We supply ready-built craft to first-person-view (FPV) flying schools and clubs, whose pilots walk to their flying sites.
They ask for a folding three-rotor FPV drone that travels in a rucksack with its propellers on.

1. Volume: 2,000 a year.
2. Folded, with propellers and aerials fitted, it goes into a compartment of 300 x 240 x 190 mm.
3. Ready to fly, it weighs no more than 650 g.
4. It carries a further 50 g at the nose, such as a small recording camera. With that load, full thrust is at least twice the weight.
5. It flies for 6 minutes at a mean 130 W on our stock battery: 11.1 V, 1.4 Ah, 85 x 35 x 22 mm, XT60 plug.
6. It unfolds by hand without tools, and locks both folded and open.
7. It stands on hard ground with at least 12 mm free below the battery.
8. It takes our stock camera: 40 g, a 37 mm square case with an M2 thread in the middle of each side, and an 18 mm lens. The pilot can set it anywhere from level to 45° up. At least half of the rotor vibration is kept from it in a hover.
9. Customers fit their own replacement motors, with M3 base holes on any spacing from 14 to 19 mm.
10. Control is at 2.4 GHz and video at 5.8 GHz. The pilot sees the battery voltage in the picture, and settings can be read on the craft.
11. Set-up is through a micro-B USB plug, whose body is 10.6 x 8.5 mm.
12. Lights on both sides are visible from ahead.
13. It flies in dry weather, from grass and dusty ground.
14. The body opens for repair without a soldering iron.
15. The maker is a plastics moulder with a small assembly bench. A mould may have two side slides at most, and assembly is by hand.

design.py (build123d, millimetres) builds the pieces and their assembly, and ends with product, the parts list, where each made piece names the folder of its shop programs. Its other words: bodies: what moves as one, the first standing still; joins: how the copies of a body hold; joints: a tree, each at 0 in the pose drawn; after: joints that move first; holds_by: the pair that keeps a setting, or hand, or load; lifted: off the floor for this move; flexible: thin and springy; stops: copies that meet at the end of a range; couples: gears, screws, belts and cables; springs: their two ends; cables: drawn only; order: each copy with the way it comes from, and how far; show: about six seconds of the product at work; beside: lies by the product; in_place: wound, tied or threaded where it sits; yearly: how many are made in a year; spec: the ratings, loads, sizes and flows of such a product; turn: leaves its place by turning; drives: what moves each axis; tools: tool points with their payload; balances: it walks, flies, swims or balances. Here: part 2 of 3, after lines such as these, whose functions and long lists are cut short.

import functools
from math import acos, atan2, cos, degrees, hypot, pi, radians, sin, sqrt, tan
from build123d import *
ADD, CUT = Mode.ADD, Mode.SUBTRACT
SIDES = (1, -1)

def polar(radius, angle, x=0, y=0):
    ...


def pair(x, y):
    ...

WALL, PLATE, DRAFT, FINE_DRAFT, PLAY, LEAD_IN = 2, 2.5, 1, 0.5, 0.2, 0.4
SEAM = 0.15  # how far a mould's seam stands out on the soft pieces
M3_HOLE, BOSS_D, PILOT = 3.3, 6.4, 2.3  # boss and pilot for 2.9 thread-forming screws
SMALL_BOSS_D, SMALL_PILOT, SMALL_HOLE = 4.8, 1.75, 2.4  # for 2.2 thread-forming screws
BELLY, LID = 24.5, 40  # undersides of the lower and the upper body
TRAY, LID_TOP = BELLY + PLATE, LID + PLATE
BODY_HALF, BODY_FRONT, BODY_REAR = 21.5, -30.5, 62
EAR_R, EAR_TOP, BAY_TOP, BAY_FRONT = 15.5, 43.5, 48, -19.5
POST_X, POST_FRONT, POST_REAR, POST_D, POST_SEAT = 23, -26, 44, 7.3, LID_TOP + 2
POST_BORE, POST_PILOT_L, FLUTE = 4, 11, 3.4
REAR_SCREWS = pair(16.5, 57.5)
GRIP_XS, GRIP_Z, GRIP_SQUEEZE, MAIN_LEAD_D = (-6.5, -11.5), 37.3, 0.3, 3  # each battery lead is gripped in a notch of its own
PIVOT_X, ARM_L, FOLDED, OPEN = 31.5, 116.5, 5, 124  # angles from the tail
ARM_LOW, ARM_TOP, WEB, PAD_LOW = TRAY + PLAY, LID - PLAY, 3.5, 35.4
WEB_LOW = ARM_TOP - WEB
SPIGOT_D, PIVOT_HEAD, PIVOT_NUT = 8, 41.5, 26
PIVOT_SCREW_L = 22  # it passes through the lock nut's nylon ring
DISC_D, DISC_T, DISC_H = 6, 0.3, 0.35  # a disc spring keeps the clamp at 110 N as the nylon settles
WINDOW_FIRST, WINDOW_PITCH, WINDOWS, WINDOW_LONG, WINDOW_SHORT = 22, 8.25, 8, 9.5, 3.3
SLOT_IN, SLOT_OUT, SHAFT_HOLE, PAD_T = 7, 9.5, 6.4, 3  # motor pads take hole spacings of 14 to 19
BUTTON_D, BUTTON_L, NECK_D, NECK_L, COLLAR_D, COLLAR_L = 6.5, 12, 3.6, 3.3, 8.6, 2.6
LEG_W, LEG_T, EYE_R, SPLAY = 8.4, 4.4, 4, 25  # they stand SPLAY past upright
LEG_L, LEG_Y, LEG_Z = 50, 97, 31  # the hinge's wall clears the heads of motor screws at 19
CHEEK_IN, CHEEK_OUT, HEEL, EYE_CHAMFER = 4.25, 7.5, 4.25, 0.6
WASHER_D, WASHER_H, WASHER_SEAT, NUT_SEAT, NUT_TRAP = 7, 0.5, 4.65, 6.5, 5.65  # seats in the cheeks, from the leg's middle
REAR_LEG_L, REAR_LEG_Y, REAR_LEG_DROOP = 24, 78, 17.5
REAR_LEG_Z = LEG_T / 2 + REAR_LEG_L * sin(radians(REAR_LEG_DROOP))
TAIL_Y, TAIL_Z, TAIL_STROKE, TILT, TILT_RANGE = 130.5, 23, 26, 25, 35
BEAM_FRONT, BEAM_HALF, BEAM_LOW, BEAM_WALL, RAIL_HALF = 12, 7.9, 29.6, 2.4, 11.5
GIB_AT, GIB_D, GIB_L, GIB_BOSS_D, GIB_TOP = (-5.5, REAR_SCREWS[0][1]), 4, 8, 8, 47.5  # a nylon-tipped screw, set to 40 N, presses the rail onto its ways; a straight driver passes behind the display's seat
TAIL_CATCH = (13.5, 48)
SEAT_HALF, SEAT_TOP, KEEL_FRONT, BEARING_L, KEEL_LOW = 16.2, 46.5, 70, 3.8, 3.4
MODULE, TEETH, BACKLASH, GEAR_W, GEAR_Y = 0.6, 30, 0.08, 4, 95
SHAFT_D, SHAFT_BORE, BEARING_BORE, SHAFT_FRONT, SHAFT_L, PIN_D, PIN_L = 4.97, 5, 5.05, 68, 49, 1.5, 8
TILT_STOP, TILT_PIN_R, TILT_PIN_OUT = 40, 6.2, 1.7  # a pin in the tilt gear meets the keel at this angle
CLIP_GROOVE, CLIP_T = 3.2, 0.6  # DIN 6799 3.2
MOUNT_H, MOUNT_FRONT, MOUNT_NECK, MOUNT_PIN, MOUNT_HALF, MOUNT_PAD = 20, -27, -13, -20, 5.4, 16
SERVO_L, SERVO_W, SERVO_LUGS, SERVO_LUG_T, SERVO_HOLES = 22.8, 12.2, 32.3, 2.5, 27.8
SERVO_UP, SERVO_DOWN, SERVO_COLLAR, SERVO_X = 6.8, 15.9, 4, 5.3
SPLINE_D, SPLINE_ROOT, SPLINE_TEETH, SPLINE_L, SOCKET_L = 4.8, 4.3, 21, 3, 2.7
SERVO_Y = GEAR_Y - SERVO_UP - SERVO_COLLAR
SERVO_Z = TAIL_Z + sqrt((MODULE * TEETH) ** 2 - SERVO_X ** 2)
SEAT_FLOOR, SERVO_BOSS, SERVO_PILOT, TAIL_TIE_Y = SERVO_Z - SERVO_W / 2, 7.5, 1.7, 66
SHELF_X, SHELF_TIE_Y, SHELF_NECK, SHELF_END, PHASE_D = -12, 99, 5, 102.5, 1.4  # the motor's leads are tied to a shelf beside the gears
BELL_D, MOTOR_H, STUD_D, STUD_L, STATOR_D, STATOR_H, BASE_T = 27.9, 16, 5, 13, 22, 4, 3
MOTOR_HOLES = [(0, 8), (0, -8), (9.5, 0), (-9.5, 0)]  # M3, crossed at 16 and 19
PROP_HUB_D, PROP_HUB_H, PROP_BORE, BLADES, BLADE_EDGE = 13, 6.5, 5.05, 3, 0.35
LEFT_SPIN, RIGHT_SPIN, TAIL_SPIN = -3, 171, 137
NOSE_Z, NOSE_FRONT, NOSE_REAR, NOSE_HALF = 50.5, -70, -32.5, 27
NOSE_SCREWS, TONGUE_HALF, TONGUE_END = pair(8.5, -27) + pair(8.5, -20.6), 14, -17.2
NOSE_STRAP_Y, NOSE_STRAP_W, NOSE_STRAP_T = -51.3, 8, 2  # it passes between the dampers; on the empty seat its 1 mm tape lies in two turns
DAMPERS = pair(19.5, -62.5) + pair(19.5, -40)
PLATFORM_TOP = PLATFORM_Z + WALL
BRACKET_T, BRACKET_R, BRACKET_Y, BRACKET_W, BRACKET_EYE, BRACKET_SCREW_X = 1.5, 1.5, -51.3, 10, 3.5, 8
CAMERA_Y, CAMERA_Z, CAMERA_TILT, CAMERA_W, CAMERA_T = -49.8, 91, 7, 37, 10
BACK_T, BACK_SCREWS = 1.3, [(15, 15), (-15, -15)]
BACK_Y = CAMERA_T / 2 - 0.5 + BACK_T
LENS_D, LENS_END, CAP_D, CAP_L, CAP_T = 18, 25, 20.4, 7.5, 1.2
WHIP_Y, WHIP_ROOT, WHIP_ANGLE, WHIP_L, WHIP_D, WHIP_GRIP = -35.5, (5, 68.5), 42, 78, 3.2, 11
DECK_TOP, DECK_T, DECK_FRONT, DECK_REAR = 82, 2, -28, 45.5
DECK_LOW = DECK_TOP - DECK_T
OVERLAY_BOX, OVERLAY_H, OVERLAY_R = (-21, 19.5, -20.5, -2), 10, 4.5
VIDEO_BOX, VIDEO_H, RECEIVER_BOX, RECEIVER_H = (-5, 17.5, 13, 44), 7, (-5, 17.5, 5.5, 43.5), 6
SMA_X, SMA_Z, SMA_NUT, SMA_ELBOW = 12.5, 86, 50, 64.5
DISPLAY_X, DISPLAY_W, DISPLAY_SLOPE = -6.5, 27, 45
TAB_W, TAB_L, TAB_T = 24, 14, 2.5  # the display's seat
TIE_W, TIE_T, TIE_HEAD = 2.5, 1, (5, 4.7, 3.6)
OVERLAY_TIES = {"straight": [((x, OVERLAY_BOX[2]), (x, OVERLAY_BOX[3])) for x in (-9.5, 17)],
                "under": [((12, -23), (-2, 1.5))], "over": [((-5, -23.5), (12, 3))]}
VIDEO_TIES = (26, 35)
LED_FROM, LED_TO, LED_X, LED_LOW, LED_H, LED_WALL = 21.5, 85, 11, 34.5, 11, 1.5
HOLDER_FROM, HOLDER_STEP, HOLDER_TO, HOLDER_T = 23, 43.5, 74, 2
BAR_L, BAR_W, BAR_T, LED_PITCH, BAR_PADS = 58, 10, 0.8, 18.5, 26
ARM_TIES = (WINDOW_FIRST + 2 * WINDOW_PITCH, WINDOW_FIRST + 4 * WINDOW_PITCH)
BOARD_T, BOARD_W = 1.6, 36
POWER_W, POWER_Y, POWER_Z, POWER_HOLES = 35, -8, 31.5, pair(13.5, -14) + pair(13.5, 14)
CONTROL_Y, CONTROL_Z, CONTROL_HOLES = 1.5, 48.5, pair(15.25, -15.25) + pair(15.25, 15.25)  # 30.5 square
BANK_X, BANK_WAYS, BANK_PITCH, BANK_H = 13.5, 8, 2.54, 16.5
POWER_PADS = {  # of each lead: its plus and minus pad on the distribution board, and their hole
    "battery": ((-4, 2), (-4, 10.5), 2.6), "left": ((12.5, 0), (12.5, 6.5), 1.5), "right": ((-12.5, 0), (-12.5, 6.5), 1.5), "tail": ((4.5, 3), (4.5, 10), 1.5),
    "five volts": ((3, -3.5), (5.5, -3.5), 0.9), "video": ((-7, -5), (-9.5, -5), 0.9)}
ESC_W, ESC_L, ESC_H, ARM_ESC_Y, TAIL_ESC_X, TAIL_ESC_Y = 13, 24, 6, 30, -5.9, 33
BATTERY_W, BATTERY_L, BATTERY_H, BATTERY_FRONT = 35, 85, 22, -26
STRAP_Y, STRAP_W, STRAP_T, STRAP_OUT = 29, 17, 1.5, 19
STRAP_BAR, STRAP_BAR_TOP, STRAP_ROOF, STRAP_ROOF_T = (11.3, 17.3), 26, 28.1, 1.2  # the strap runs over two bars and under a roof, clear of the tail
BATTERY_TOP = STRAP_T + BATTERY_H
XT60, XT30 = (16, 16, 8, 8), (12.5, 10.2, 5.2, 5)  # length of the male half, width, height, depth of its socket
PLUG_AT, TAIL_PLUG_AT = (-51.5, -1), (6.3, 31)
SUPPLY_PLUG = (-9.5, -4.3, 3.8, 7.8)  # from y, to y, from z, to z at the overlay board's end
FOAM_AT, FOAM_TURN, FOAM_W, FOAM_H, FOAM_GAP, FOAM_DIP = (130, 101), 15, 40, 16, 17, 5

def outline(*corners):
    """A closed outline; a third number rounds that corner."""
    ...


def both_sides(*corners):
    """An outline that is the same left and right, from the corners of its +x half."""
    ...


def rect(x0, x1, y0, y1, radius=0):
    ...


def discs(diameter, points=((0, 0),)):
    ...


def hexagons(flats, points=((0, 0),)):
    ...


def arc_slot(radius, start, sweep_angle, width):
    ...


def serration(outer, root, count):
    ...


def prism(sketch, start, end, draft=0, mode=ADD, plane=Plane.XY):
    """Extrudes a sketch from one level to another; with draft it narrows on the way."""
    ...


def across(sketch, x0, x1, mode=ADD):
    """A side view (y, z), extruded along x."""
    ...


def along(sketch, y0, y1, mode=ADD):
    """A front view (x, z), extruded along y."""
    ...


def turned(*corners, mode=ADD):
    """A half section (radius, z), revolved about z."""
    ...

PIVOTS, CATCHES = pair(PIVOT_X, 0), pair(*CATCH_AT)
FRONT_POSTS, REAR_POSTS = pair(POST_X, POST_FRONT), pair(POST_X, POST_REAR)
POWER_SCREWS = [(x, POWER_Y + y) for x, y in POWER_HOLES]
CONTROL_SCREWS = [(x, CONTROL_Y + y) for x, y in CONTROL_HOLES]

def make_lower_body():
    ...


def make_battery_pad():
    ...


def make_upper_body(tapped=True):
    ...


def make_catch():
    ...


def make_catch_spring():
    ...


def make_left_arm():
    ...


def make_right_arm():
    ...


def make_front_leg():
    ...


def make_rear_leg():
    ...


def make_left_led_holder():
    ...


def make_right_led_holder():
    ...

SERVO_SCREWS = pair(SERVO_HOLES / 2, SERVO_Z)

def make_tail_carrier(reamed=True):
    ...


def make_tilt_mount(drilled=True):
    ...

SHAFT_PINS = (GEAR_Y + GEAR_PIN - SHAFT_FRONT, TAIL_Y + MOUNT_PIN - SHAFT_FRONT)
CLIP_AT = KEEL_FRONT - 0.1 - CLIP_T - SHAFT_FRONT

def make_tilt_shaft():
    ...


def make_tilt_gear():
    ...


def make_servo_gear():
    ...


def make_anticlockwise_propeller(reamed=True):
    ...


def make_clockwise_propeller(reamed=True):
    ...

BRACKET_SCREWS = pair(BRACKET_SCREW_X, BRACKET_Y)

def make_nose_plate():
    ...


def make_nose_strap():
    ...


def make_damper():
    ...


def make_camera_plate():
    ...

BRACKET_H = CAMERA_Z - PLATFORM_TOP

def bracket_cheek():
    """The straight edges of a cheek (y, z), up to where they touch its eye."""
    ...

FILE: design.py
def make_camera_bracket():
    half = CAMERA_W / 2
    eye, (front, rear) = bracket_cheek()
    with BuildPart() as bracket:
        along(both_sides((half + BRACKET_T, 0, BRACKET_R + BRACKET_T), (half + BRACKET_T, BRACKET_H + 5)), -BRACKET_W / 2, BRACKET_W / 2 + 1)
        along(both_sides((half, BRACKET_T, BRACKET_R), (half, BRACKET_H + 6)), -BRACKET_W, BRACKET_W, CUT)
        with BuildSketch(mode=Mode.PRIVATE) as cheek:
            add(outline((-BRACKET_W / 2, -1), (BRACKET_W / 2, -1), *rear, *reversed(front)))
            add(discs(2 * BRACKET_EYE, [eye]))
            add(discs(2.2, [eye]), mode=CUT)
        across(cheek.sketch, -CAMERA_W, CAMERA_W, Mode.INTERSECT)
        prism(discs(SMALL_HOLE, pair(BRACKET_SCREW_X, 0)), 0, BRACKET_T, mode=CUT)
    return bracket.part


def make_lens_cap():
    with BuildPart() as cap:  # soft, and 0.3 tight on the lens; open toward -z, its floor on z = 0
        turned((0, 0), (LENS_D / 2 - 0.2, 0), (LENS_D / 2 - 0.14, CAP_T - CAP_L + LEAD_IN), (LENS_D / 2 + 0.2, CAP_T - CAP_L), (CAP_D / 2, CAP_T - CAP_L), (CAP_D / 2 - 0.13, CAP_T, 0.8), (0, CAP_T))
        seam = outline((CAP_D / 2 - 0.4, CAP_T - CAP_L), (CAP_D / 2 + SEAM, CAP_T - CAP_L), (CAP_D / 2 - 0.11 + SEAM, CAP_T - 0.9), (CAP_D / 2 - 0.4, CAP_T - 0.9))
        for turn in (0, 180):
            along(Rot(0, turn, 0) * seam, -SEAM, SEAM)
    return cap.part


def whip_place(side):
    return Pos(side * WHIP_ROOT[0], WHIP_Y, WHIP_ROOT[1]) * Rot(0, side * (90 - WHIP_ANGLE), 0)


def make_aerial_holder():
    mouth = polar(WHIP_GRIP, WHIP_ANGLE, *WHIP_ROOT)
    with BuildPart() as holder:
        along(both_sides((7, PLATFORM_TOP), (*polar(3.2, WHIP_ANGLE - 90, *mouth), 1), (*polar(3.2, WHIP_ANGLE + 90, *mouth), 1), (3, WHIP_ROOT[1] + 4, 2)), WHIP_Y - 3.2, WHIP_Y + 3.2)
        for side in SIDES:
            prism(discs(WHIP_D + 0.4), 0, WHIP_GRIP + 1, mode=CUT, plane=Plane(whip_place(side)))
        along(rect(-WHIP_ROOT[0], WHIP_ROOT[0], WHIP_ROOT[1] - 1.7, WHIP_ROOT[1] + 1.5, 1.2), WHIP_Y - 1.7, WHIP_Y + 4, CUT)
    return holder.part


# Deck

DISPLAY_PLACE = Pos(DISPLAY_X, DECK_REAR, DECK_TOP) * Rot(-DISPLAY_SLOPE, 0, 0)
TAB_TIP = polar(TAB_L, -DISPLAY_SLOPE, DECK_REAR, DECK_TOP)


def tie_place(start, end):
    """A tie's loop stands in the xz plane, with x running from one hole to the other."""
    return Pos(*start) * Rot(0, 0, degrees(atan2(end[1] - start[1], end[0] - start[0])))


def make_deck():
    with BuildPart() as deck:
        prism(rect(-POST_X, POST_X, DECK_FRONT, DECK_REAR), DECK_LOW, DECK_TOP)
        prism(discs(POST_D, FRONT_POSTS + REAR_POSTS), DECK_LOW, DECK_TOP)
        prism(discs(POST_BORE - PLAY, FRONT_POSTS + REAR_POSTS), DECK_LOW, DECK_LOW - 4, DRAFT)  # spigots for the posts
        across(outline((DECK_REAR, DECK_TOP), TAB_TIP, polar(TAB_T, -DISPLAY_SLOPE - 90, *TAB_TIP), (DECK_REAR + DECK_T - TAB_T * sqrt(2), DECK_LOW)), DISPLAY_X - TAB_W / 2, DISPLAY_X + TAB_W / 2)
        for start, end in sum(OVERLAY_TIES.values(), []):
            length = hypot(end[0] - start[0], end[1] - start[1])
            prism(tie_place(start, end) * discs(3.4, [(-TIE_T / 2, 0), (length + TIE_T / 2, 0)]), DECK_LOW, DECK_TOP, mode=CUT)
        prism(discs(3.4, [(x, y) for x in (VIDEO_BOX[0] - TIE_T / 2, VIDEO_BOX[1] + TIE_T / 2) for y in VIDEO_TIES]), DECK_LOW, DECK_TOP, mode=CUT)
    return deck.part


def make_deck_post():
    height = DECK_LOW - POST_SEAT
    with BuildPart() as post:  # moulded apart from the deck, so that both ends can be cored
        prism(discs(POST_D), height, 0, FINE_DRAFT)
        prism(discs(POST_BORE), height, POST_PILOT_L + 1.5, FINE_DRAFT, CUT)
        prism(discs(PILOT + 0.1), 0, POST_PILOT_L, FINE_DRAFT, CUT)
    return post.part


def make_foam_block():
    with BuildPart() as block:
        prism(rect(-FOAM_W / 2, FOAM_W / 2, -FOAM_W / 2, FOAM_W / 2, 3), 0, FOAM_H, 2)
        along(both_sides((FOAM_GAP / 2 - 0.5, FOAM_H - FOAM_DIP, 1), (FOAM_GAP / 2, FOAM_H + 1)), -FOAM_W, FOAM_W, CUT)
        fillet(block.faces().group_by(Axis.Z)[-1].edges(), 1)
    return block.part


# Boards, bare

def make_distribution_board():
    with BuildPart() as board:
        prism(rect(-POWER_W / 2, POWER_W / 2, -BOARD_W / 2, BOARD_W / 2, 2), 0, BOARD_T)
        prism(discs(SMALL_HOLE, POWER_HOLES), 0, BOARD_T, mode=CUT)
        for *pads, hole in POWER_PADS.values():
            prism(discs(hole, pads), 0, BOARD_T, mode=CUT)
    return board.part


def make_flight_controller():
    with BuildPart() as board:
        prism(rect(-BOARD_W / 2, BOARD_W / 2, -BOARD_W / 2, BOARD_W / 2, 2), 0, BOARD_T)
        prism(discs(3.2, CONTROL_HOLES), 0, BOARD_T, mode=CUT)
    return board.part


def make_led_bar():
    with BuildPart() as board:
        prism(rect(-BAR_L / 2, BAR_L / 2, -BAR_W / 2, BAR_W / 2, 1), 0, BAR_T)
    return board.part


# Bought units

def make_motor_base():
    with BuildPart() as base:
        turned((0, 0), (12, 0), (13.6, 2.2), (13.6, BASE_T + 0.6), (12.4, BASE_T + 0.6), (12.4, BASE_T), (4.4, BASE_T), (4.4, MOTOR_H - 3.5), (0, MOTOR_H - 3.5))
        prism(discs(5.5, [polar(9, 45 + 90 * k) for k in range(4)]), 0, BASE_T, mode=CUT)
        prism(discs(3, MOTOR_HOLES), 0, BASE_T, mode=CUT)
        prism(discs(4.5), 0, MOTOR_H, mode=CUT)
    return base.part


def make_motor_windings():
    with BuildPart() as stator:
        prism(discs(STATOR_D), 6, 6 + STATOR_H)
        turned((4.4, 4), (STATOR_D / 2 - 1, 4, 1.5), (STATOR_D / 2 - 1, 11.8, 1.5), (4.4, 11.8))
        prism(discs(8.8), 0, MOTOR_H, mode=CUT)
        with PolarLocations(STATOR_D * 0.42, 12):
            Box(6.6, 0.9, 2 * MOTOR_H, mode=CUT)
    return stator.part


def make_motor_bell():
    r = BELL_D / 2
    with BuildPart() as bell:
        turned((0, 0.5), (2.2, 0.5), (2.2, 13), (6, 13), (STATOR_D / 2 + 0.25, 12), (STATOR_D / 2 + 0.25, 4.3), (r - 0.4, 4.3), (r, 4.7), (r, 11.8), (r - 1.3, 13.2),
               (5.5, 14.8), (5.5, MOTOR_H), (STUD_D / 2, MOTOR_H), (STUD_D / 2, MOTOR_H + STUD_L - 0.5), (STUD_D / 2 - 0.5, MOTOR_H + STUD_L), (0, MOTOR_H + STUD_L))
        for k in range(4):
            prism(arc_slot(8.9, 90 * k + 8, 38, 4.4), 11.9, MOTOR_H, mode=CUT)
    return bell.part


def make_propeller_nut():
    with BuildPart() as nut:
        turned((0, 0), (5.5, 0), (5.5, 0.8), (3.8, 1.6), (3.8, 6, 0.8), (0, 6))
        prism(hexagons(8), 0.8, 4.4)
        prism(discs(STUD_D), 0, 6, mode=CUT)
    return nut.part


def make_servo_case():
    x0, x1 = -SERVO_X - SERVO_L / 2, -SERVO_X + SERVO_L / 2
    with BuildPart() as case:  # the lugs' underside lies on z = 0, the output on the z axis
        prism(rect(x0, x1, -SERVO_W / 2, SERVO_W / 2, 0.6), -SERVO_DOWN, SERVO_UP)
        prism(rect(-SERVO_X - SERVO_LUGS / 2, -SERVO_X + SERVO_LUGS / 2, -SERVO_W / 2, SERVO_W / 2, 1), 0, SERVO_LUG_T)
        prism(discs(SMALL_HOLE, [(x - SERVO_X, 0) for x, _ in SERVO_SCREWS]), 0, SERVO_LUG_T, mode=CUT)
        prism(discs(11.6), SERVO_UP, SERVO_UP + SERVO_COLLAR)
        prism(discs(5.6, [(-6.6, 0)]), SERVO_UP, SERVO_UP + SERVO_COLLAR)
        prism(discs(SPLINE_D + 0.1), SERVO_UP + SERVO_COLLAR - 2, SERVO_UP + SERVO_COLLAR, mode=CUT)
    return case.part


def make_servo_output():
    with BuildPart() as output:  # z = 0 is the top of the case's collar
        prism(discs(SPLINE_D), -2, 0)
        prism(serration(SPLINE_D, SPLINE_ROOT, SPLINE_TEETH), 0, SPLINE_L)
        prism(discs(2), SPLINE_L - 4, SPLINE_L, mode=CUT)
    return output.part


def make_speed_controller():
    with BuildPart() as controller:  # a board in a shrink sleeve
        along(rect(-ESC_W / 2, ESC_W / 2, 0, ESC_H, 1.5), -ESC_L / 2, ESC_L / 2)
    return controller.part


def make_battery():
    with BuildPart() as battery:
        along(rect(-BATTERY_W / 2, BATTERY_W / 2, 0, BATTERY_H, 1), 0, BATTERY_L)
    return battery.part


def make_plug(size, male):
    length, width, height, depth = size
    bevel = 0.3 * height
    body = outline((-width / 2, 0), (width / 2 - bevel, 0), (width / 2, bevel), (width / 2, height - bevel), (width / 2 - bevel, height), (-width / 2, height))
    nose = offset(body, -height / 8, mode=Mode.PRIVATE)
    with BuildPart() as plug:  # XT60 or XT30; the halves meet on y = 0
        if male:
            along(body, 0, length)
            along(nose, 0, depth, CUT)
        else:
            along(body, depth - length, 0)
            along(nose, 0, depth)
    return plug.part


def make_strap():
    half, low, high = BATTERY_W / 2, STRAP_T, STRAP_BAR_TOP
    run = Pos(half, 0) * Rot(0, 0, 10)
    tail = run * Pos(54, 0) * Rot(0, 0, 12)
    with BuildPart() as strap:  # hook-and-loop tape: a loop round the battery and the body's bars, the slotted head, and the free tail
        along(rect(-half - STRAP_T, half + STRAP_T, 0, high + STRAP_T, STRAP_T), -STRAP_W / 2, STRAP_W / 2)
        head = outline((-3, -7.5), (36, -7.5), (47, -17.5, 3), (61, -17.5, 4), (61, 17.5, 4), (47, 17.5, 3), (36, 7.5), (-3, 7.5))
        prism(run * head, STRAP_OUT, STRAP_OUT + STRAP_T)
        prism(run * rect(-3, 54, -7.5, 7.5), STRAP_OUT - STRAP_T, STRAP_OUT)
        prism(run * rect(51.5, 57.5, -12, 12, 2.5), STRAP_OUT, STRAP_OUT + STRAP_T, mode=CUT)
        along(rect(-half, half, low, high, 0.2), -STRAP_W, STRAP_W, CUT)
        with BuildSketch(Plane(tail * Plane.XZ.location)):
            with BuildLine():
                Spline((-1.5, STRAP_OUT - 0.4), (4, STRAP_OUT + 1.6), (17, STRAP_OUT - 0.5), (32, STRAP_OUT - 3), (41, STRAP_OUT - 1.5), (44, STRAP_OUT + 2.5))
                offset(amount=STRAP_T / 2)
            make_face()
        extrude(amount=STRAP_W / 2, both=True)
    return strap.part


def make_camera():
    half = CAMERA_W / 2
    with BuildPart() as camera:  # it looks along -y and tilts about x
        along(rect(-half, half, -half, half, 0.8), -CAMERA_T / 2 - 0.5, CAMERA_T / 2 - 0.5)
        prism(rect(-13.5, 13.5, -14, 14, 2), CAMERA_T / 2 + 0.5, 8.5, 12, plane=Plane.XZ)
        along(discs(1.6, [(-10, 10), (10, -10)]), -9, -7.5, CUT)
        along(discs(16), -14.5, -8)
        along(discs(13), -19, -14)  # M12 lens barrel
        along(discs(LENS_D), -LENS_END, -19)
        along(discs(11), -LENS_END, -LENS_END + 1, CUT)
        along(discs(2, BACK_SCREWS), CAMERA_T / 2 - 4.5, CAMERA_T / 2, CUT)
        for side in SIDES:
            across(discs(2), side * half, side * (half - 4), CUT)
    return camera.part


def make_camera_back():
    with BuildPart() as back:
        along(rect(-CAMERA_W / 2, CAMERA_W / 2, -CAMERA_W / 2, CAMERA_W / 2, 1), BACK_Y - BACK_T, BACK_Y)
        along(discs(2.2, BACK_SCREWS), BACK_Y - BACK_T, BACK_Y, CUT)
        prism(discs(4.5, BACK_SCREWS), -BACK_Y, 1.2 - BACK_Y, 45, CUT, Plane.XZ)
        along(rect(-4, 4, -16, -12), CAMERA_T / 2, CAMERA_T / 2 + 3)  # socket of the lead
    return back.part


def make_whip(knob):
    with BuildPart() as whip:
        turned((0, 0), (WHIP_D / 2, 0), (WHIP_D / 2, WHIP_L, 1), (0, WHIP_L))
        if knob:
            turned((0, WHIP_L - 11), (WHIP_D / 2, WHIP_L - 11), (2.6, WHIP_L - 8, 2), (2.6, WHIP_L + 1.5, 2.2), (0, WHIP_L + 1.5))
    return whip.part


def make_overlay_board():
    x0, x1, y0, y1 = OVERLAY_BOX
    with BuildPart() as overlay:  # in its shrink sleeve
        across(outline((y0, 0, 1), (y1, 0, 1), (y1, OVERLAY_H, OVERLAY_R), (y0, OVERLAY_H, OVERLAY_R)), x0 + 6, x1)
    return overlay.part


def make_overlay_end():
    x0, _, y0, y1 = OVERLAY_BOX
    with BuildPart() as end:  # the board and its terminals, where they leave the sleeve
        prism(rect(x0, x0 + 6, y0, y1, 0.8), 0.8, 2.6)
        prism(rect(x0 + 0.5, x0 + 6, y0 + 1.5, y1 - 1.5, 0.8), 2.6, OVERLAY_H - 1)
        across(rect(*SUPPLY_PLUG), x0, x0 + 4.5, CUT)
    return end.part


def make_supply_plug():
    with BuildPart() as plug:  # two poles, keyed, and 0.04 tight in its socket
        across(offset(rect(*SUPPLY_PLUG), 0.02, kind=Kind.INTERSECTION, mode=Mode.PRIVATE), OVERLAY_BOX[0] - 1.5, OVERLAY_BOX[0] + 4.5)
    return plug.part


def make_overlay_plug():
    _, x1, y0, y1 = OVERLAY_BOX
    with BuildPart() as plug:
        prism(rect(x1, x1 + 5.1, y0 + 4.5, y1 - 0.3, 0.4), 2, 18)
        for k in range(5):
            prism(rect(x1 + 4.7, x1 + 5.2, y0 + 5.1 + k * BANK_PITCH, y0 + 6.5 + k * BANK_PITCH), 6, 11, mode=CUT)
    return plug.part


def make_transmitter():
    x0, x1, y0, y1 = VIDEO_BOX
    with BuildPart() as transmitter:  # in its clear sleeve
        along(rect(x0, x1, 0, VIDEO_H, 1.8), y0, y1)
        prism(rect(x1 - 7, x1 + 1, y0 + 1, y0 + 10.5), VIDEO_H - 4, VIDEO_H, mode=CUT)  # room of the socket
        prism(rect(3, 12, VIDEO_TIES[0] + 2, VIDEO_TIES[1] - 2), VIDEO_H - 1.5, VIDEO_H, mode=CUT)  # room of the channel switch
        turned_at = Plane.XY.offset(VIDEO_H)
        prism(discs(6.5, [(0.5, y0 + 7)]), 0, 1.5, 15, plane=turned_at)  # the converter's coil
        for k in range(4):
            prism(discs(1.2, [(-2 + k * BANK_PITCH, y1 - 3)]), 0, 2, 10, plane=turned_at)
    return transmitter.part


def make_transmitter_socket():
    _, x1, y0, _ = VIDEO_BOX
    with BuildPart() as socket:
        prism(rect(x1 - 7, x1 - 0.5, y0 + 1, y0 + 10.5, 0.3), VIDEO_H - 4, VIDEO_H + 0.5)
        prism(rect(x1 - 0.5, x1 + 1.2, y0 + 1.5, y0 + 10), VIDEO_H - 3, VIDEO_H)
    return socket.part


def make_transmitter_switch():
    with BuildPart() as switch:
        prism(rect(3, 12, VIDEO_TIES[0] + 2, VIDEO_TIES[1] - 2), VIDEO_H - 1.5, VIDEO_H + 0.4)
        for k in range(5):
            prism(rect(3.9 + 1.6 * k, 4.7 + 1.6 * k, VIDEO_TIES[0] + 3, VIDEO_TIES[1] - 3), VIDEO_H - 0.3, VIDEO_H + 0.4, mode=CUT)
    return switch.part


def make_transmitter_jack():
    with BuildPart() as jack:  # SMA, 1/4-36, along +y from the transmitter's end
        along(rect(-3.2, 3.2, -3, 3, 0.4), 0, 1.6)
        along(discs(6.35), 1.6, SMA_NUT + 4 - VIDEO_BOX[3])
    return jack.part


def make_receiver():
    with BuildPart() as receiver:
        along(rect(*RECEIVER_BOX[:2], 0, RECEIVER_H, 1.8), *RECEIVER_BOX[2:])
    return receiver.part


def make_display_board():
    with BuildPart() as board:  # it hangs along +y from its top edge
        prism(rect(-DISPLAY_W / 2, DISPLAY_W / 2, 0, DISPLAY_W, 1), 0, 1.2)
        prism(discs(2, pair(DISPLAY_W / 2 - 2, 2) + pair(DISPLAY_W / 2 - 2, DISPLAY_W - 2)), 0, 1.2, mode=CUT)
    return board.part


def make_display_glass():
    with BuildPart() as glass:
        prism(rect(-DISPLAY_W / 2 + 0.3, DISPLAY_W / 2 - 0.3, 4.5, DISPLAY_W - 4), 1.2, 2.7)
    return glass.part


def make_plug_bank():
    with BuildPart() as bank:  # three rows of 2.54 mm pins with their three-way plugs
        prism(rect(-1.5 * BANK_PITCH, 1.5 * BANK_PITCH, -BANK_WAYS * BANK_PITCH / 2, BANK_WAYS * BANK_PITCH / 2), 0, 2.5)
        with Locations((0, 0, (BANK_H + 2.5) / 2)), GridLocations(0, BANK_PITCH, 1, BANK_WAYS):
            Box(3 * BANK_PITCH, BANK_PITCH - 0.2, BANK_H - 2.5)
    return bank.part


# Video aerial: its origin is the middle of the elbow
AERIAL_WAY = [(0, 0, 3.5), (1.7, 0.6, 22), (12.6, 6.8, 49), (20.2, 11.2, 63.5)]  # elbow, two sleeve ends, hub
AERIAL_HUB = Plane(AERIAL_WAY[3], z_dir=Vector(AERIAL_WAY[3]) - Vector(AERIAL_WAY[2]))
AERIAL_HUB_L, LOBE_R, LOBE_WIRE, LOBE_TURN, LOBE_ARC, LOBE_RISE = 9, 15.5, 1.1, 16, -85, 5.5


def rod(start, end, diameter):
    way = Vector(end) - Vector(start)
    prism(discs(diameter), 0, way.length, plane=Plane(start, z_dir=way))


def make_aerial_plug():
    nut = SMA_NUT - SMA_ELBOW
    with BuildPart() as plug:
        Box(7, 7, 7)
        chamfer(plug.edges(), 0.4)
        along(discs(5.5), nut + 8, -3)
        along(hexagons(8), nut + 2, nut + 8.5)
        along(discs(7.7), nut, nut + 2)
        along(discs(6.35), nut, nut + 4, CUT)
    return plug.part


def make_aerial_sleeve(first):
    with BuildPart() as sleeve:
        rod(*(AERIAL_WAY[:2] if first else AERIAL_WAY[2:]), 4)
        if first:
            split(bisect_by=Plane.XY.offset(3.5))
    return sleeve.part


def make_aerial_coax():
    a, b, c, d = map(Vector, AERIAL_WAY)
    with BuildPart() as coax:
        with BuildLine() as path:
            Spline(b, c, tangents=[(b - a).normalized(), (d - c).normalized()])
        sweep(Plane(b, z_dir=b - a) * discs(2.9), path.line)
    return coax.part


def make_aerial_lobes():
    up = AERIAL_HUB.z_dir
    hub = Plane(AERIAL_HUB.origin, Vector(0, 1, 0).cross(up), up)
    spot = lambda radius, angle, z: hub.from_local_coords((*polar(radius, angle), AERIAL_HUB_L / 2 + z))
    with BuildPart() as lobes:
        prism(discs(6.2), 0, AERIAL_HUB_L, plane=hub)
        fillet(lobes.faces().sort_by(Axis(hub.origin, up))[-1].edges(), 1.2)
        for k in range(3):
            start = LOBE_TURN + 120 * k
            high, low = spot(LOBE_R, start, LOBE_RISE), spot(LOBE_R, start + LOBE_ARC, -LOBE_RISE)
            middle = spot(hypot(LOBE_R, LOBE_RISE), start + LOBE_ARC / 2, 0)
            with BuildLine(mode=Mode.PRIVATE) as bow:
                ThreePointArc(high, middle, low)
            sweep(Plane(high, z_dir=bow.line % 0) * discs(LOBE_WIRE), bow.line)
            for root, corner in ((spot(1.5, start, 2.5), high), (spot(1.5, start + LOBE_ARC, -2.5), low)):
                rod(root, corner, LOBE_WIRE - 0.05)
                with Locations(corner):
                    Sphere(LOBE_WIRE * 0.6)
    return lobes.part


def make_tie(corners, head):
    """A cable tie drawn round these corners (x, z), with its head at (x, z, angle of its back from upright)."""
    inside = outline(*corners)
    outside = offset(inside, TIE_T, mode=Mode.PRIVATE)
    length, width, height = TIE_HEAD
    with BuildPart() as tie:
        along(outside, -TIE_W / 2, TIE_W / 2)
        seat = Plane(Pos(head[0], 0, head[1]) * Rot(0, head[2], 0))
        prism(rect(-length / 2, length / 2, -width / 2, width / 2, 0.8), 0.1, height, plane=seat)
        prism(rect(-1, 1, -1.5, 1.5), height - 1.2, height, mode=CUT, plane=seat)
        along(inside, -TIE_W / 2, TIE_W / 2, CUT)
    return tie.part


def make_overlay_tie(kind):
    (start, end), lift = OVERLAY_TIES[kind][0], TIE_T if kind == "over" else 0
    length, top = hypot(end[0] - start[0], end[1] - start[1]), DECK_TOP + OVERLAY_H + lift
    bend = OVERLAY_R if kind == "straight" else 6
    head = {"straight": (0, DECK_TOP + 4.5, -90), "under": (length, DECK_TOP + 6.5, 90), "over": (length, DECK_TOP + 4, 90)}[kind]
    return make_tie([(0, DECK_LOW - lift, 0.4), (length, DECK_LOW - lift, 0.4), (length, top, bend), (0, top, bend)], head)


def make_video_tie():
    half, low, top = (VIDEO_BOX[1] - VIDEO_BOX[0]) / 2, DECK_LOW - RECEIVER_H, DECK_TOP + VIDEO_H
    return make_tie([(-half, low, 1.8), (half, low, 1.8), (half, top, 1.8), (-half, top, 1.8)], (half, top - 2.2, 90))


def make_controller_tie():
    half, low, top = ESC_W / 2, WEB_LOW - ESC_H, ARM_TOP + HOLDER_T
    shoulder = WEB_LOW - 0.65  # drawn tight, it clamps the arm between the controller and the LED holder
    return make_tie([(-half, low, 1.5), (half, low, 1.5), (half, WEB_LOW - 1, 1.5), (4.55, top, 0.1), (1.45, top, 0.1), (-half, shoulder, 1.4)], (0, low, 180))


def make_tail_tie():
    low = SEAT_FLOOR - PLATE
    half = [(BEAM_HALF, BEAM_LOW, 1), (SEAT_HALF + 0.05, low, 0.1), (SEAT_HALF + 0.05, SEAT_TOP, 0.1), (12, SEAT_TOP + 1.5, 2)]
    return make_tie([*half, *[(-x, *rest) for x, *rest in reversed(half)]], (SEAT_HALF, SERVO_Z, 90))


def make_shelf_tie():
    half, low, top = SHELF_NECK / 2, SEAT_FLOOR - PLATE, SEAT_FLOOR + PHASE_D
    return make_tie([(-half, low, 0.1), (half, low, 0.1), (half, top, 0.7), (-half, top, 0.7)], (0, low, 180))


def make_lead_tie():
    r = MAIN_LEAD_D / 2  # drawn tight round both battery leads, it bears on the inside of the front wall
    return make_tie([(x, z, r - 0.1) for x, z in ((GRIP_XS[1] - r, -r), (GRIP_XS[0] + r, -r), (GRIP_XS[0] + r, r), (GRIP_XS[1] - r, r))], (GRIP_XS[0] + r, 0, 90))


def make_holder_tie():
    top = ARM_TOP + HOLDER_T
    return make_tie([(-1.2, WEB_LOW, 0.2), (1.2, WEB_LOW, 0.2), (1.2, top, 0.2), (-1.2, top, 0.2)], (0, top, 0))


# Standard parts: a screw's head bears on z = 0 and its shank points to -z

def make_button_screw(length):
    with BuildPart() as screw:  # ISO 7380 M3
        turned((0, -length), (1.15, -length), (1.5, 0.35 - length), (1.5, 0), (2.85, 0), (2.85, 0.3), (2.2, 1.15, 2), (1.2, 1.65), (0, 1.65))
        prism(hexagons(2), 0.6, 1.65, mode=CUT)
    return screw.part


def cross_recess(size, top):
    for sketch in (rect(-size / 2, size / 2, -size / 8, size / 8), rect(-size / 8, size / 8, -size / 2, size / 2)):
        prism(sketch, top - size / 2.5, top, mode=CUT)


def make_tapping_screw(d, length):
    head_r, head_h = 0.95 * d, 0.83 * d
    with BuildPart() as screw:
        turned((0, -length), (0.1 * d, -length), (d / 2, 0.8 * d - length), (d / 2, 0), (head_r, 0), (head_r, head_h, 0.4 * d), (0, head_h))
        cross_recess(d, head_h)
    return screw.part


def make_countersunk_screw():
    with BuildPart() as screw:
        turned((0, -12), (0.5, -12), (1.5, -10), (1.5, -1.65), (3, -0.15), (3, 0), (0, 0))
        cross_recess(3, 0)
    return screw.part


def make_m2_screw():
    with BuildPart() as screw:  # ISO 4762 M2 x 4
        turned((0, -4), (0.75, -4), (1, -3.75), (1, 0), (1.9, 0), (1.9, 1.8), (1.7, 2), (0, 2))
        prism(hexagons(1.5), 0.9, 2, mode=CUT)
    return screw.part


def make_back_screw():
    with BuildPart() as screw:  # ISO 10642 M2 x 4
        turned((0, -4), (0.8, -4), (1, -3.8), (1, -1.24), (2.24, 0), (0, 0))
        prism(hexagons(1.3), -0.8, 0, mode=CUT)
    return screw.part


def make_lock_nut():
    with BuildPart() as nut:  # ISO 10511 M3
        prism(hexagons(5.5), 0, 2.4)
        turned((0, 2.4), (2.6, 2.4), (2.6, 4, 0.6), (0, 4))
        prism(discs(3), 0, 4, mode=CUT)
    return nut.part


def make_wave_washer():
    with BuildPart() as washer:  # its waves are drawn as a flat ring of their fitted height
        turned((1.6, 0), (WASHER_D / 2, 0), (WASHER_D / 2, WASHER_H), (1.6, WASHER_H))
    return washer.part


def make_disc_spring():
    with BuildPart() as disc:  # at its fitted height
        turned((1.6, DISC_H - DISC_T), (DISC_D / 2, 0), (DISC_D / 2, DISC_T), (1.6, DISC_H))
    return disc.part


def make_gib_screw():
    r = GIB_D / 2
    with BuildPart() as screw:  # its tip ends on z = 0
        turned((1, 1), (r - 0.4, 1), (r, 1.4), (r, GIB_L - 0.4), (r - 0.4, GIB_L), (0, GIB_L), (0, 1.9), (1, 1.9))
        prism(hexagons(2), GIB_L - 2.5, GIB_L, mode=CUT)
    return screw.part


def make_gib_tip():
    with BuildPart() as tip:
        turned((0, 0), (0.85, 0), (1, 0.15), (1, 1.9), (0, 1.9))
    return tip.part


def make_e_clip():
    with BuildPart() as clip:  # DIN 6799 3.2, open toward -y
        prism(discs(7), 0, CLIP_T)
        prism(discs(CLIP_GROOVE), 0, CLIP_T, mode=CUT)
        prism(both_sides((1.35, 0), (1.35, -1.5), (2, -4)), 0, CLIP_T, mode=CUT)
    return clip.part


def make_spring_pin():
    with BuildPart() as pin:  # ISO 8752 1.5 x 8
        turned((0.45, -PIN_L / 2), (0.6, -PIN_L / 2), (PIN_D / 2, 0.35 - PIN_L / 2), (PIN_D / 2, PIN_L / 2 - 0.35), (0.6, PIN_L / 2), (0.45, PIN_L / 2))
        prism(rect(-0.09, 0.09, -1, 0), -PIN_L, PIN_L, mode=CUT)
    return pin.part


# Places

FLIP, TO_Y = Rot(180, 0, 0), Rot(-90, 0, 0)  # z down; z along +y
ARMS = {side: Pos(side * PIVOT_X, 0) * Rot(0, 0, -side * FOLDED) for side in SIDES}
TILTED = Pos(0, TAIL_Y, TAIL_Z) * Rot(0, TILT, 0)
MOTORS = [*(ARMS[side] * Pos(0, ARM_L, ARM_TOP) for side in SIDES), TILTED * Pos(0, 0, MOUNT_H)]
ROTORS = [motor * Rot(0, 0, turn) for motor, turn in zip(MOTORS, (LEFT_SPIN + FOLDED, RIGHT_SPIN - FOLDED, TAIL_SPIN))]
HINGES = [*(ARMS[side] * Pos(0, LEG_Y, LEG_Z) for side in SIDES), Pos(0, REAR_LEG_Y, REAR_LEG_Z)]
HINGE_PINS = [hinge * Rot(0, side * 90, 0) for hinge, side in zip(HINGES, (1, -1, 1))]  # z toward the screw's head
LEG_SHIFT = LEG_W / 2 + WASHER_H - WASHER_SEAT  # the wave washer holds each leg against one cheek
CATCH_PLACES = [*(Pos(x, y, TRAY) for x, y in CATCHES), Pos(*TAIL_CATCH, LID) * FLIP]
CAMERA = Pos(0, CAMERA_Y, CAMERA_Z) * Rot(-CAMERA_TILT, 0, 0)
SERVO = Pos(SERVO_X, SERVO_Y, SERVO_Z) * TO_Y
MESH_ANGLE = 180 - 2 * degrees(atan2(SERVO_Z - TAIL_Z, SERVO_X)) - TILT + 180 / TEETH
SPLINE = Pos(SERVO_X, GEAR_Y, SERVO_Z) * TO_Y * Rot(0, 0, MESH_ANGLE)
AERIAL = Pos(SMA_X, SMA_ELBOW, SMA_Z)
DECK = Pos(0, 0, DECK_TOP)
TAIL_PLUG = Pos(*TAIL_PLUG_AT, LID_TOP) * Rot(0, 0, 180)
LEAD_TIE_Y = BODY_FRONT + WALL + 0.1 + TIE_HEAD[1] / 2
BARS = {side: ARMS[side] * Pos(side * (LED_X + LED_WALL), (LED_FROM + LED_TO) / 2, LED_LOW + LED_H / 2) * Plane((0, 0, 0), (0, 1, 0), (side, 0, 0)).location for side in SIDES}


def on_shaft(y):
    return TILTED * Pos(0, y - TAIL_Y, 0) * TO_Y


if __name__ == "__main__":
    catch, spring, leg, damper, bar = make_catch(), make_catch_spring(), make_front_leg(), make_damper(), make_led_bar()
    base, windings, bell, nut, clockwise = make_motor_base(), make_motor_windings(), make_motor_bell(), make_propeller_nut(), make_clockwise_propeller()
    controller, straight_tie, video_tie, holder_tie = make_speed_controller(), make_overlay_tie("straight"), make_video_tie(), make_holder_tie()
    long_screw, motor_screw, lock_nut, washer, m2_screw, pin = make_button_screw(20), make_button_screw(6), make_lock_nut(), make_wave_washer(), make_m2_screw(), make_spring_pin()
    post_screw, case_screw, servo_screw, small_screw = (make_tapping_screw(*size) for size in ((2.9, 16), (2.9, 9.5), (2.2, 9.5), (2.2, 6.5)))

    countersunk, back_screw, post, disc, arm_screw = make_countersunk_screw(), make_back_screw(), make_deck_post(), make_disc_spring(), make_button_screw(PIVOT_SCREW_L)
    assembly = Compound(children=[
        Pos() * make_lower_body(),  # Lower body-1
        Pos() * make_upper_body(),  # Upper body-1
        ARMS[1] * make_left_arm(),  # Left arm-1
        ARMS[-1] * make_right_arm(),  # Right arm-1
        *[place * catch for place in CATCH_PLACES],  # Catch button
        *[place * Pos(0, 0, COLLAR_L) * spring for place in CATCH_PLACES],  # Catch spring
        *[hinge * Pos(-side * LEG_SHIFT, 0, 0) * leg for hinge, side in zip(HINGES, SIDES)],  # Front leg
        HINGES[2] * Pos(-LEG_SHIFT, 0, 0) * Rot(-REAR_LEG_DROOP, 0, 0) * make_rear_leg(),  # Rear leg-1
        Pos() * make_tail_carrier(),  # Tail carrier-1
        TILTED * make_tilt_mount(),  # Tilt mount-1
        on_shaft(SHAFT_FRONT) * make_tilt_shaft(),  # Tilt shaft-1
        on_shaft(GEAR_Y) * make_tilt_gear(),  # Tilt gear-1
        SPLINE * Pos(0, 0, SPLINE_L - SOCKET_L) * make_servo_gear(),  # Servo gear-1
        SERVO * make_servo_case(),  # Servo case-1
        SPLINE * make_servo_output(),  # Servo output-1
        MOTORS[0] * base,  # Motor base-1
        MOTORS[0] * windings,  # Motor windings-1
        ROTORS[0] * bell,  # Motor bell-1
        *[place * base for place in MOTORS[1:]],  # Clockwise motor base
        *[place * windings for place in MOTORS[1:]],  # Clockwise motor windings
        *[place * bell for place in ROTORS[1:]],  # Clockwise motor bell
        ROTORS[0] * Pos(0, 0, MOTOR_H) * make_anticlockwise_propeller(),  # Left propeller-1
        ROTORS[1] * Pos(0, 0, MOTOR_H) * clockwise,  # Right propeller-1
        ROTORS[2] * Pos(0, 0, MOTOR_H) * clockwise,  # Tail propeller-1
        ROTORS[0] * Pos(0, 0, MOTOR_H + PROP_HUB_H) * nut,  # Blue propeller nut-1
        *[place * Pos(0, 0, MOTOR_H + PROP_HUB_H) * nut for place in ROTORS[1:]],  # Black propeller nut
        Pos() * make_nose_plate(),  # Nose plate-1
        Pos(0, NOSE_STRAP_Y) * make_nose_strap(),  # Nose strap-1
        *[Pos(x, y, NOSE_Z + PLATE) * damper for x, y in DAMPERS],  # Damper
        Pos() * make_camera_plate(),  # Camera plate-1
        Pos(0, BRACKET_Y, PLATFORM_TOP) * make_camera_bracket(),  # Camera bracket-1
        CAMERA * make_camera(),  # Camera-1
        CAMERA * make_camera_back(),  # Camera back-1
        CAMERA * Pos(0, -LENS_END, 0) * Rot(90, 0, 0) * make_lens_cap(),  # Lens cap-1
        Pos() * make_aerial_holder(),  # Aerial holder-1
        whip_place(1) * make_whip(False),  # Left whip aerial-1
        whip_place(-1) * make_whip(True),  # Right whip aerial-1
        Pos() * make_deck(),  # Deck-1
        *[Pos(x, y, POST_SEAT) * post for x, y in FRONT_POSTS + REAR_POSTS],  # Deck post
        DECK * make_overlay_board(),  # Overlay board-1
        DECK * make_overlay_end(),  # Overlay terminals-1
        DECK * make_overlay_plug(),  # Overlay plug-1
        DECK * make_supply_plug(),  # Video supply plug-1
        DECK * make_transmitter(),  # Video transmitter-1
        DECK * make_transmitter_socket(),  # Transmitter socket-1
        DECK * make_transmitter_switch(),  # Transmitter channel switch-1
        Pos(SMA_X, VIDEO_BOX[3], SMA_Z) * make_transmitter_jack(),  # Transmitter jack-1
        AERIAL * make_aerial_plug(),  # Video aerial plug-1
        AERIAL * make_aerial_sleeve(True),  # Video aerial lower sleeve-1
        AERIAL * make_aerial_coax(),  # Video aerial stem-1
        AERIAL * make_aerial_sleeve(False),  # Video aerial upper sleeve-1
        AERIAL * make_aerial_lobes(),  # Video aerial lobes-1
        Pos(0, 0, DECK_LOW - RECEIVER_H) * make_receiver(),  # Receiver-1
        DISPLAY_PLACE * make_display_board(),  # Display board-1
        DISPLAY_PLACE * make_display_glass(),  # Display glass-1
        *[tie_place(*ends) * straight_tie for ends in OVERLAY_TIES["straight"]],  # Overlay tie
        tie_place(*OVERLAY_TIES["under"][0]) * make_overlay_tie("under"),  # Lower cross tie-1
        tie_place(*OVERLAY_TIES["over"][0]) * make_overlay_tie("over"),  # Upper cross tie-1
        *[Pos(sum(VIDEO_BOX[:2]) / 2, y) * Rot(0, 0, turn) * video_tie for y, turn in zip(VIDEO_TIES, (180, 0))],  # Transmitter tie
        ARMS[1] * make_left_led_holder(),  # Left LED holder-1
        ARMS[-1] * make_right_led_holder(),  # Right LED holder-1
        *[BARS[side] * bar for side in SIDES],  # LED bar
        *[ARMS[side] * Pos(0, ARM_TIES[0]) * Rot(0, 0, 90 - side * 90) * make_controller_tie() for side in SIDES],  # Controller tie
        *[ARMS[side] * Pos(0, ARM_TIES[1]) * holder_tie for side in SIDES],  # Holder tie
        Pos(0, TAIL_TIE_Y) * make_tail_tie(),  # Tail tie-1
        Pos(SHELF_X, SHELF_TIE_Y) * make_shelf_tie(),  # Motor lead tie-1
        Pos(0, LEAD_TIE_Y, GRIP_Z) * make_lead_tie(),  # Battery lead tie-1
        *[ARMS[side] * Pos(0, ARM_ESC_Y, WEB_LOW - ESC_H) * controller for side in SIDES],  # Speed controller
        Pos(TAIL_ESC_X, TAIL_ESC_Y, LID_TOP) * controller,  # Speed controller-3
        TAIL_PLUG * make_plug(XT30, True),  # Tail controller plug-1
        TAIL_PLUG * make_plug(XT30, False),  # Tail supply plug-1
        Pos(0, POWER_Y, POWER_Z) * make_distribution_board(),  # Distribution board-1
        Pos(0, CONTROL_Y, CONTROL_Z) * make_flight_controller(),  # Flight controller-1
        Pos(BANK_X, CONTROL_Y, CONTROL_Z + BOARD_T) * make_plug_bank(),  # Plug bank-1
        Pos(0, BATTERY_FRONT, STRAP_T) * make_battery(),  # Battery-1
        Pos(0, 0, BATTERY_TOP) * make_battery_pad(),  # Battery pad-1
        Pos(0, STRAP_Y) * make_strap(),  # Battery strap-1
        Pos(*PLUG_AT) * Rot(0, 0, 180) * make_plug(XT60, True),  # Power plug-1
        Pos(*PLUG_AT) * Rot(0, 0, 180) * make_plug(XT60, False),  # Battery plug-1
        Pos(*FOAM_AT) * Rot(0, 0, FOAM_TURN) * make_foam_block(),  # Foam block-1
        *[Pos(x, y, PIVOT_HEAD) * disc for x, y in PIVOTS],  # Disc spring
        *[Pos(x, y, PIVOT_HEAD + DISC_H) * arm_screw for x, y in PIVOTS],  # Arm pivot screw
        *[place * Pos(0, 0, CHEEK_OUT) * long_screw for place in HINGE_PINS],  # Pivot screw
        *[Pos(x, y, PIVOT_NUT) * FLIP * lock_nut for x, y in PIVOTS],  # Lock nut
        *[place * Pos(0, 0, -NUT_SEAT) * FLIP * lock_nut for place in HINGE_PINS],  # Lock nut
        *[place * Pos(0, 0, LEG_W / 2 - LEG_SHIFT) * washer for place in HINGE_PINS],  # Wave washer
        *[place * Pos(x, y, -PAD_T) * FLIP * motor_screw for place in MOTORS for x, y in MOTOR_HOLES],  # Motor screw with thread lock
        *[Pos(x, y, LID - PLATE) * FLIP * post_screw for x, y in FRONT_POSTS],  # Front post screw
        *[Pos(x, y, LID) * FLIP * countersunk for x, y in REAR_POSTS],  # Rear post screw
        *[Pos(x, y, LID - PLATE) * FLIP * case_screw for x, y in REAR_SCREWS],  # Case screw
        *[Pos(x, y, NOSE_Z + PLATE) * case_screw for x, y in NOSE_SCREWS],  # Case screw
        *[Pos(x, y, CONTROL_Z + BOARD_T) * case_screw for x, y in CONTROL_SCREWS],  # Case screw
        *[Pos(x, y, POWER_Z + BOARD_T) * small_screw for x, y in POWER_SCREWS],  # Small screw
        *[Pos(x, SERVO_Y + SERVO_LUG_T, z) * TO_Y * servo_screw for x, z in SERVO_SCREWS],  # Servo screw
        *[Pos(x, y, PLATFORM_TOP + BRACKET_T) * small_screw for x, y in BRACKET_SCREWS],  # Small screw
        *[CAMERA * Rot(0, side * 90, 0) * Pos(0, 0, CAMERA_W / 2 + BRACKET_T) * m2_screw for side in SIDES],  # M2 screw with thread lock
        SPLINE * Pos(0, 0, SPLINE_L - SOCKET_L + GEAR_W) * m2_screw,  # M2 screw with thread lock-3
        *[CAMERA * Pos(x, BACK_Y, z) * TO_Y * back_screw for x, z in BACK_SCREWS],  # Camera back screw
        on_shaft(SHAFT_FRONT + CLIP_AT) * make_e_clip(),  # E-clip-1
        *[on_shaft(SHAFT_FRONT + z) * Rot(0, 90, 0) * pin for z in SHAFT_PINS],  # Spring pin
        on_shaft(GEAR_Y - TILT_PIN_OUT + PIN_L / 2) * Pos(0, TILT_PIN_R) * pin,  # Spring pin-3
        Pos(*GIB_AT, ARM_TOP) * make_gib_screw(),  # Gib screw-1
        Pos(*GIB_AT, ARM_TOP) * make_gib_tip(),  # Gib screw tip-1
    ])


def spot(place, x=0, y=0, z=0):
    return [round(v, 3) for v in (place * Pos(x, y, z)).position]


def way(place, x=0, y=0, z=0):
    return [round(a - b, 4) for a, b in zip((place * Pos(x, y, z)).position, place.position)]


def copies(name, *numbers):
    return [f"{name}-{n}" for n in numbers]


def ones(*names):
    return [f"{name}-1" for name in names]


def made(name, material, finish, **more):
    return {name: {"folder": name.lower().replace(" ", "_"), "material": material, "finish": finish, **more}}


def unit(sold_as, parts):
    """The parts of one bought unit: name -> material, finish, grams and, if it has any, threads."""
    return {name: {"bought": sold_as, "material": material, "finish": finish, "grams": grams, **({"threads": threads} if threads else {})}
            for name, (material, finish, grams, *threads) in parts.items()}


def thread(male, d, pitch, start, end, left=False):
    return {"male": male, "d": d, "pitch": pitch, "from": list(start), "to": list(end), **({"left": True} if left else {})}


def motor(name, left):
    """A motor whose stud has a right-hand or a left-hand thread."""
    return unit(f"brushless outrunner motor 2204, 2300 KV, 16 A, shaft 5, M5 {'left' if left else 'right'}-hand", {
        f"{name} base": ("aluminium 7075", "#33352f paint", 3.5, *[thread(False, 3, 0.5, (x, y, 0), (x, y, BASE_T)) for x, y in MOTOR_HOLES]),
        f"{name} windings": ("copper on silicon steel", "copper", 10.5),
        f"{name} bell": ("aluminium and steel", "#3a3d35 paint", 11, thread(True, STUD_D, 0.8, (0, 0, MOTOR_H), (0, 0, MOTOR_H + STUD_L), left))})


def put(names, towards=(0, 0, 1), travel=40):
    return {"put": names, "from": list(towards), "travel": travel}


def tied(*names):
    return [{"put": [name], "in_place": "tied"} for name in names]


def cable(d, colour, *points):
    """A lead through (body, point), heading at each point from the one before to the one after."""
    spots = [Vector(p) for _, p in points]
    chords = [(b - a).normalized() for a, b in zip(spots, spots[1:])]
    heads = [chords[0], *((a + b).normalized() for a, b in zip(chords, chords[1:])), chords[-1]]
    return {"d": d, "finish": f"{colour} rubber", "through": [[body, [round(v, 2) for v in p], [round(v, 3) for v in h]] for (body, _), p, h in zip(points, spots, heads)]}


def cores(d, colours, first, last, *points):
    """Leads side by side; their spacing turns from first to last on the way."""
    step = lambda n: Vector(first) + (Vector(last) - Vector(first)) * (n / (len(points) - 1)) ** 4
    return [cable(d, colour, *[(body, Vector(p) + step(n) * (k - (len(colours) - 1) / 2)) for n, (body, p) in enumerate(points)]) for k, colour in enumerate(colours)]


def on(body, *points, place=Pos()):
    return [(body, spot(place, *p)) for p in points]


NAMES = {1: "left", -1: "right"}
UP, DOWN, AFT, AHEAD = (0, 0, 1), (0, 0, -1), (0, 1, 0), (0, -1, 0)
NYLON, BLACK = "PA6-GF30", "#232325 plastic"
TIE = {"bought": "cable tie 2.5 x 100, nylon, 80 N", "material": "pa66", "grams": 0.25, "flexible": True}
MOTOR = lambda part, n: f"Motor {part}-1" if n == 1 else f"Clockwise motor {part}-{n - 1}"
MOTOR_PARTS = lambda n: [MOTOR("base", n), MOTOR("windings", n)]
MOTOR_SCREWS = lambda n: copies("Motor screw with thread lock", *range(4 * n - 3, 4 * n + 1))
HINGE_PARTS = lambda n: copies("Pivot screw", n) + copies("Lock nut", n + 2) + copies("Wave washer", n)
ARM_PARTS = lambda n: [f"{name}-{n}" for name in ("LED bar", "Controller tie", "Holder tie", "Speed controller")]
TRANSMITTER = ones("Video transmitter", "Transmitter socket", "Transmitter channel switch", "Transmitter jack")
OVERLAY = ones("Overlay board", "Overlay terminals", "Overlay plug")
VIDEO_AERIAL = [f"Video aerial {part}-1" for part in ("plug", "lower sleeve", "stem", "upper sleeve", "lobes")]
LEG_SWING, REAR_LEG_SWING = 90 + SPLAY, 90 + SPLAY - REAR_LEG_DROOP


def power_pad(name, pole):
    x, y = POWER_PADS[name][pole]
    return x, POWER_Y + y, POWER_Z + BOARD_T + 0.4


def bank_plug(n):
    """Where the lead leaves the n-th plug of the flight controller, and the top of its bend."""
    y, z = CONTROL_Y + (n - (BANK_WAYS - 1) / 2) * BANK_PITCH, CONTROL_Z + BOARD_T + BANK_H
    return (BANK_X, y, z), (BANK_X, y + 1.5, z + 4)


def arm_leads(side):
    name, arm = NAMES[side], f"{NAMES[side]} arm"
    frame = lambda *points: on("frame", *[(side * x, y, z) for x, y, z in points])
    link = lambda *points: on(arm, *[(side * x, y, z) for x, y, z in points], place=ARMS[side])
    loop = lambda k: frame((19.3, 12 + k, 26), (25, 11 + k, 21.5), (32, 3 + k, 16), (43 - k / 2, 3 + k, 14), (45 - k / 2, 13, 18))
    down = lambda n, k: on("frame", *bank_plug(n), (side * 8 + 7, 19, 69)) + frame((16.5, 23 + k, 54), (17.3, 22.5 + k, 41), (17.6, 19 + k / 2, 33.5), (18.2, 16, 30.5))
    leads = [cable(2, colour, *on("frame", power_pad(name, pole)), *frame((15.5 - 4.5 * pole, 4, 37 + pole), (16, 11.5 + 2 * pole, 34)), *loop(2.2 * pole),
                   *link((4 - 3 * pole, 19.5, 24), (3 - 3 * pole, 20, WEB_LOW - ESC_H))) for pole, colour in enumerate(("red", "black"))]
    leads.append(cable(1.2, "#d9c04a", *down(2 - side, 0), *loop(4), *link((-1, 20.5, 24), (-3.5, 20, WEB_LOW - ESC_H))))
    face, middle, level, crest = LED_X + LED_WALL + BAR_T + 0.5, (LED_FROM + LED_TO) / 2, LED_LOW + LED_H / 2, LED_LOW + LED_H + 0.8
    root = [*down(1 - side, 1.5), *frame((19.8, 15.7, 26), (26, 14.5, 20.5), (32, 5, 13), (42, 2, 11), (47, 11, 15)), *link((6.5, 21, 23), (6.8, 29, 28.3))]
    leads.append(cable(1, "#2f8f78", *root, *link((7.5, 35, 33), (7.4, 36.3, 39), (7.4, 35.8, 43), (9.5, 30, crest), (face, middle - BAR_PADS, crest - 0.5), (face, middle - BAR_PADS, level))))
    for k in (-1, 1):  # the LED bar's supply
        beside = [(body, Vector(p) + Vector(k, 0, -0.6 * k)) for body, p in root]
        leads.append(cable(1, "#ded8c0", *beside, *link((5.5 + 0.6 * k, 44, 28.4), (6, 55 + k, 32), (6.1, 57.6 + 0.6 * k, 38), (6, 59 + k, 43), (6.5 - k, 69, 46), (10.5, middle + BAR_PADS + k, crest),
                                                        (face, middle + BAR_PADS + k, crest - 0.5), (face, middle + BAR_PADS + k / 2, level + 2 * k))))
    last = WINDOW_FIRST + (WINDOWS - 1) * WINDOW_PITCH
    for x in (-3, 2.1, 3.8):
        leads.append(cable(1.4, "black", *link((x, ARM_ESC_Y + ESC_L / 2, 34.2), (x, 58, 34.3), (x, last - 6, 34.5), (x, last - 0.5, 38.3), (x, last + 4.5, 41.2), (x * 0.6, ARM_L - 13.3, ARM_TOP + 2))))
    return leads


def gallery(side, x, y, z):
    """From the distribution board along the outside of a guard, and up through the plug window at y."""
    return [(side * x, 8.5, z + 3.3), (side * x, y - 9, z), (side * (x + 0.4), y - 1.5, z + 2), (side * (x + 0.6), y, LID_TOP), (side * x, y + 1, BAY_TOP + 1)]


def tail_leads():
    esc_z, esc_front, esc_rear = LID_TOP + ESC_H / 2, TAIL_ESC_Y - ESC_L / 2, TAIL_ESC_Y + ESC_L / 2
    length, _, height, depth = XT30
    (px, py), pz, leads = TAIL_PLUG_AT, LID_TOP + height / 2, []
    for pole, colour in enumerate(("red", "black")):
        x, k = px + 2.5 - 5 * pole, 2.2 * pole
        leads += [cable(2, colour, *on("frame", power_pad("tail", pole), (7, -2 + 6 * pole, 38 - k), *gallery(1, 14.6, 32 - 1.5 * k, 35 - k), (12 - k, 34, 55 + k), (x, 41 + k, 55), (x - 0.5, 43 + k, 49.5), (x, py + length - depth, pz))),
                  cable(2, colour, *on("frame", (x, py - length, pz), (x - 1, 11 + 2 * k, pz), (0.5, 6.5 + 2 * k, pz), (TAIL_ESC_X - 2 + 4 * pole, 12 + 2 * k, pz), (TAIL_ESC_X - 2.5 + 5 * pole, esc_front, esc_z)))]
    leads.append(cable(1.2, "white", *on("frame", *bank_plug(4), (8, 16, 68), (-2, 22, 58), (TAIL_ESC_X, esc_front + 2, LID_TOP + ESC_H))))
    for x in (-1.6, 0, 1.6):  # the bow over the bay pays out as the tail is drawn; the shelf leads them past the gears
        leads.append(cable(PHASE_D, "black", *on("frame", (TAIL_ESC_X + x, esc_rear, esc_z), (TAIL_ESC_X + x, 50, 50), (x - 6, 48, 61), (x - 10, 42, 58), (x - 12, 50, 51), (x - 11.5, 58, 49.5)),
                           *on("tail", (x - 9, TAIL_TIE_Y, SEAT_TOP + 0.8), (x - 11, 89, 48), (SHELF_X + x, 93.5, 43.5), (SHELF_X + x, 95.5, 37), (SHELF_X + x, SHELF_TIE_Y, SEAT_FLOOR + PHASE_D / 2), (SHELF_X + x, SHELF_END + 1, 35.2)),
                           *on("tilt mount", (x - 9, -22, 18), (x - 2.5, -19, 22.5), (x, -13.3, MOUNT_H + 2), place=TILTED)))
    leads += cores(1, ("#d8732a", "red", "#5a3520"), (1.05, 0, 0), (0, -1.05, 0), *on("frame", *bank_plug(5), (12, 20, 66), (10, 25, 55), (8, 32, 52), (6, 36, 66), (5, 43, 70), (5, 48, 58), (6, 55, 51), (8, 61, 49.5)),
                   *on("tail", (9.5, TAIL_TIE_Y, SEAT_TOP + 0.8), (12.6, 70.5, 46), (SERVO_L / 2 + 0.4, SERVO_Y - SERVO_DOWN + 4, SERVO_Z)))
    return leads
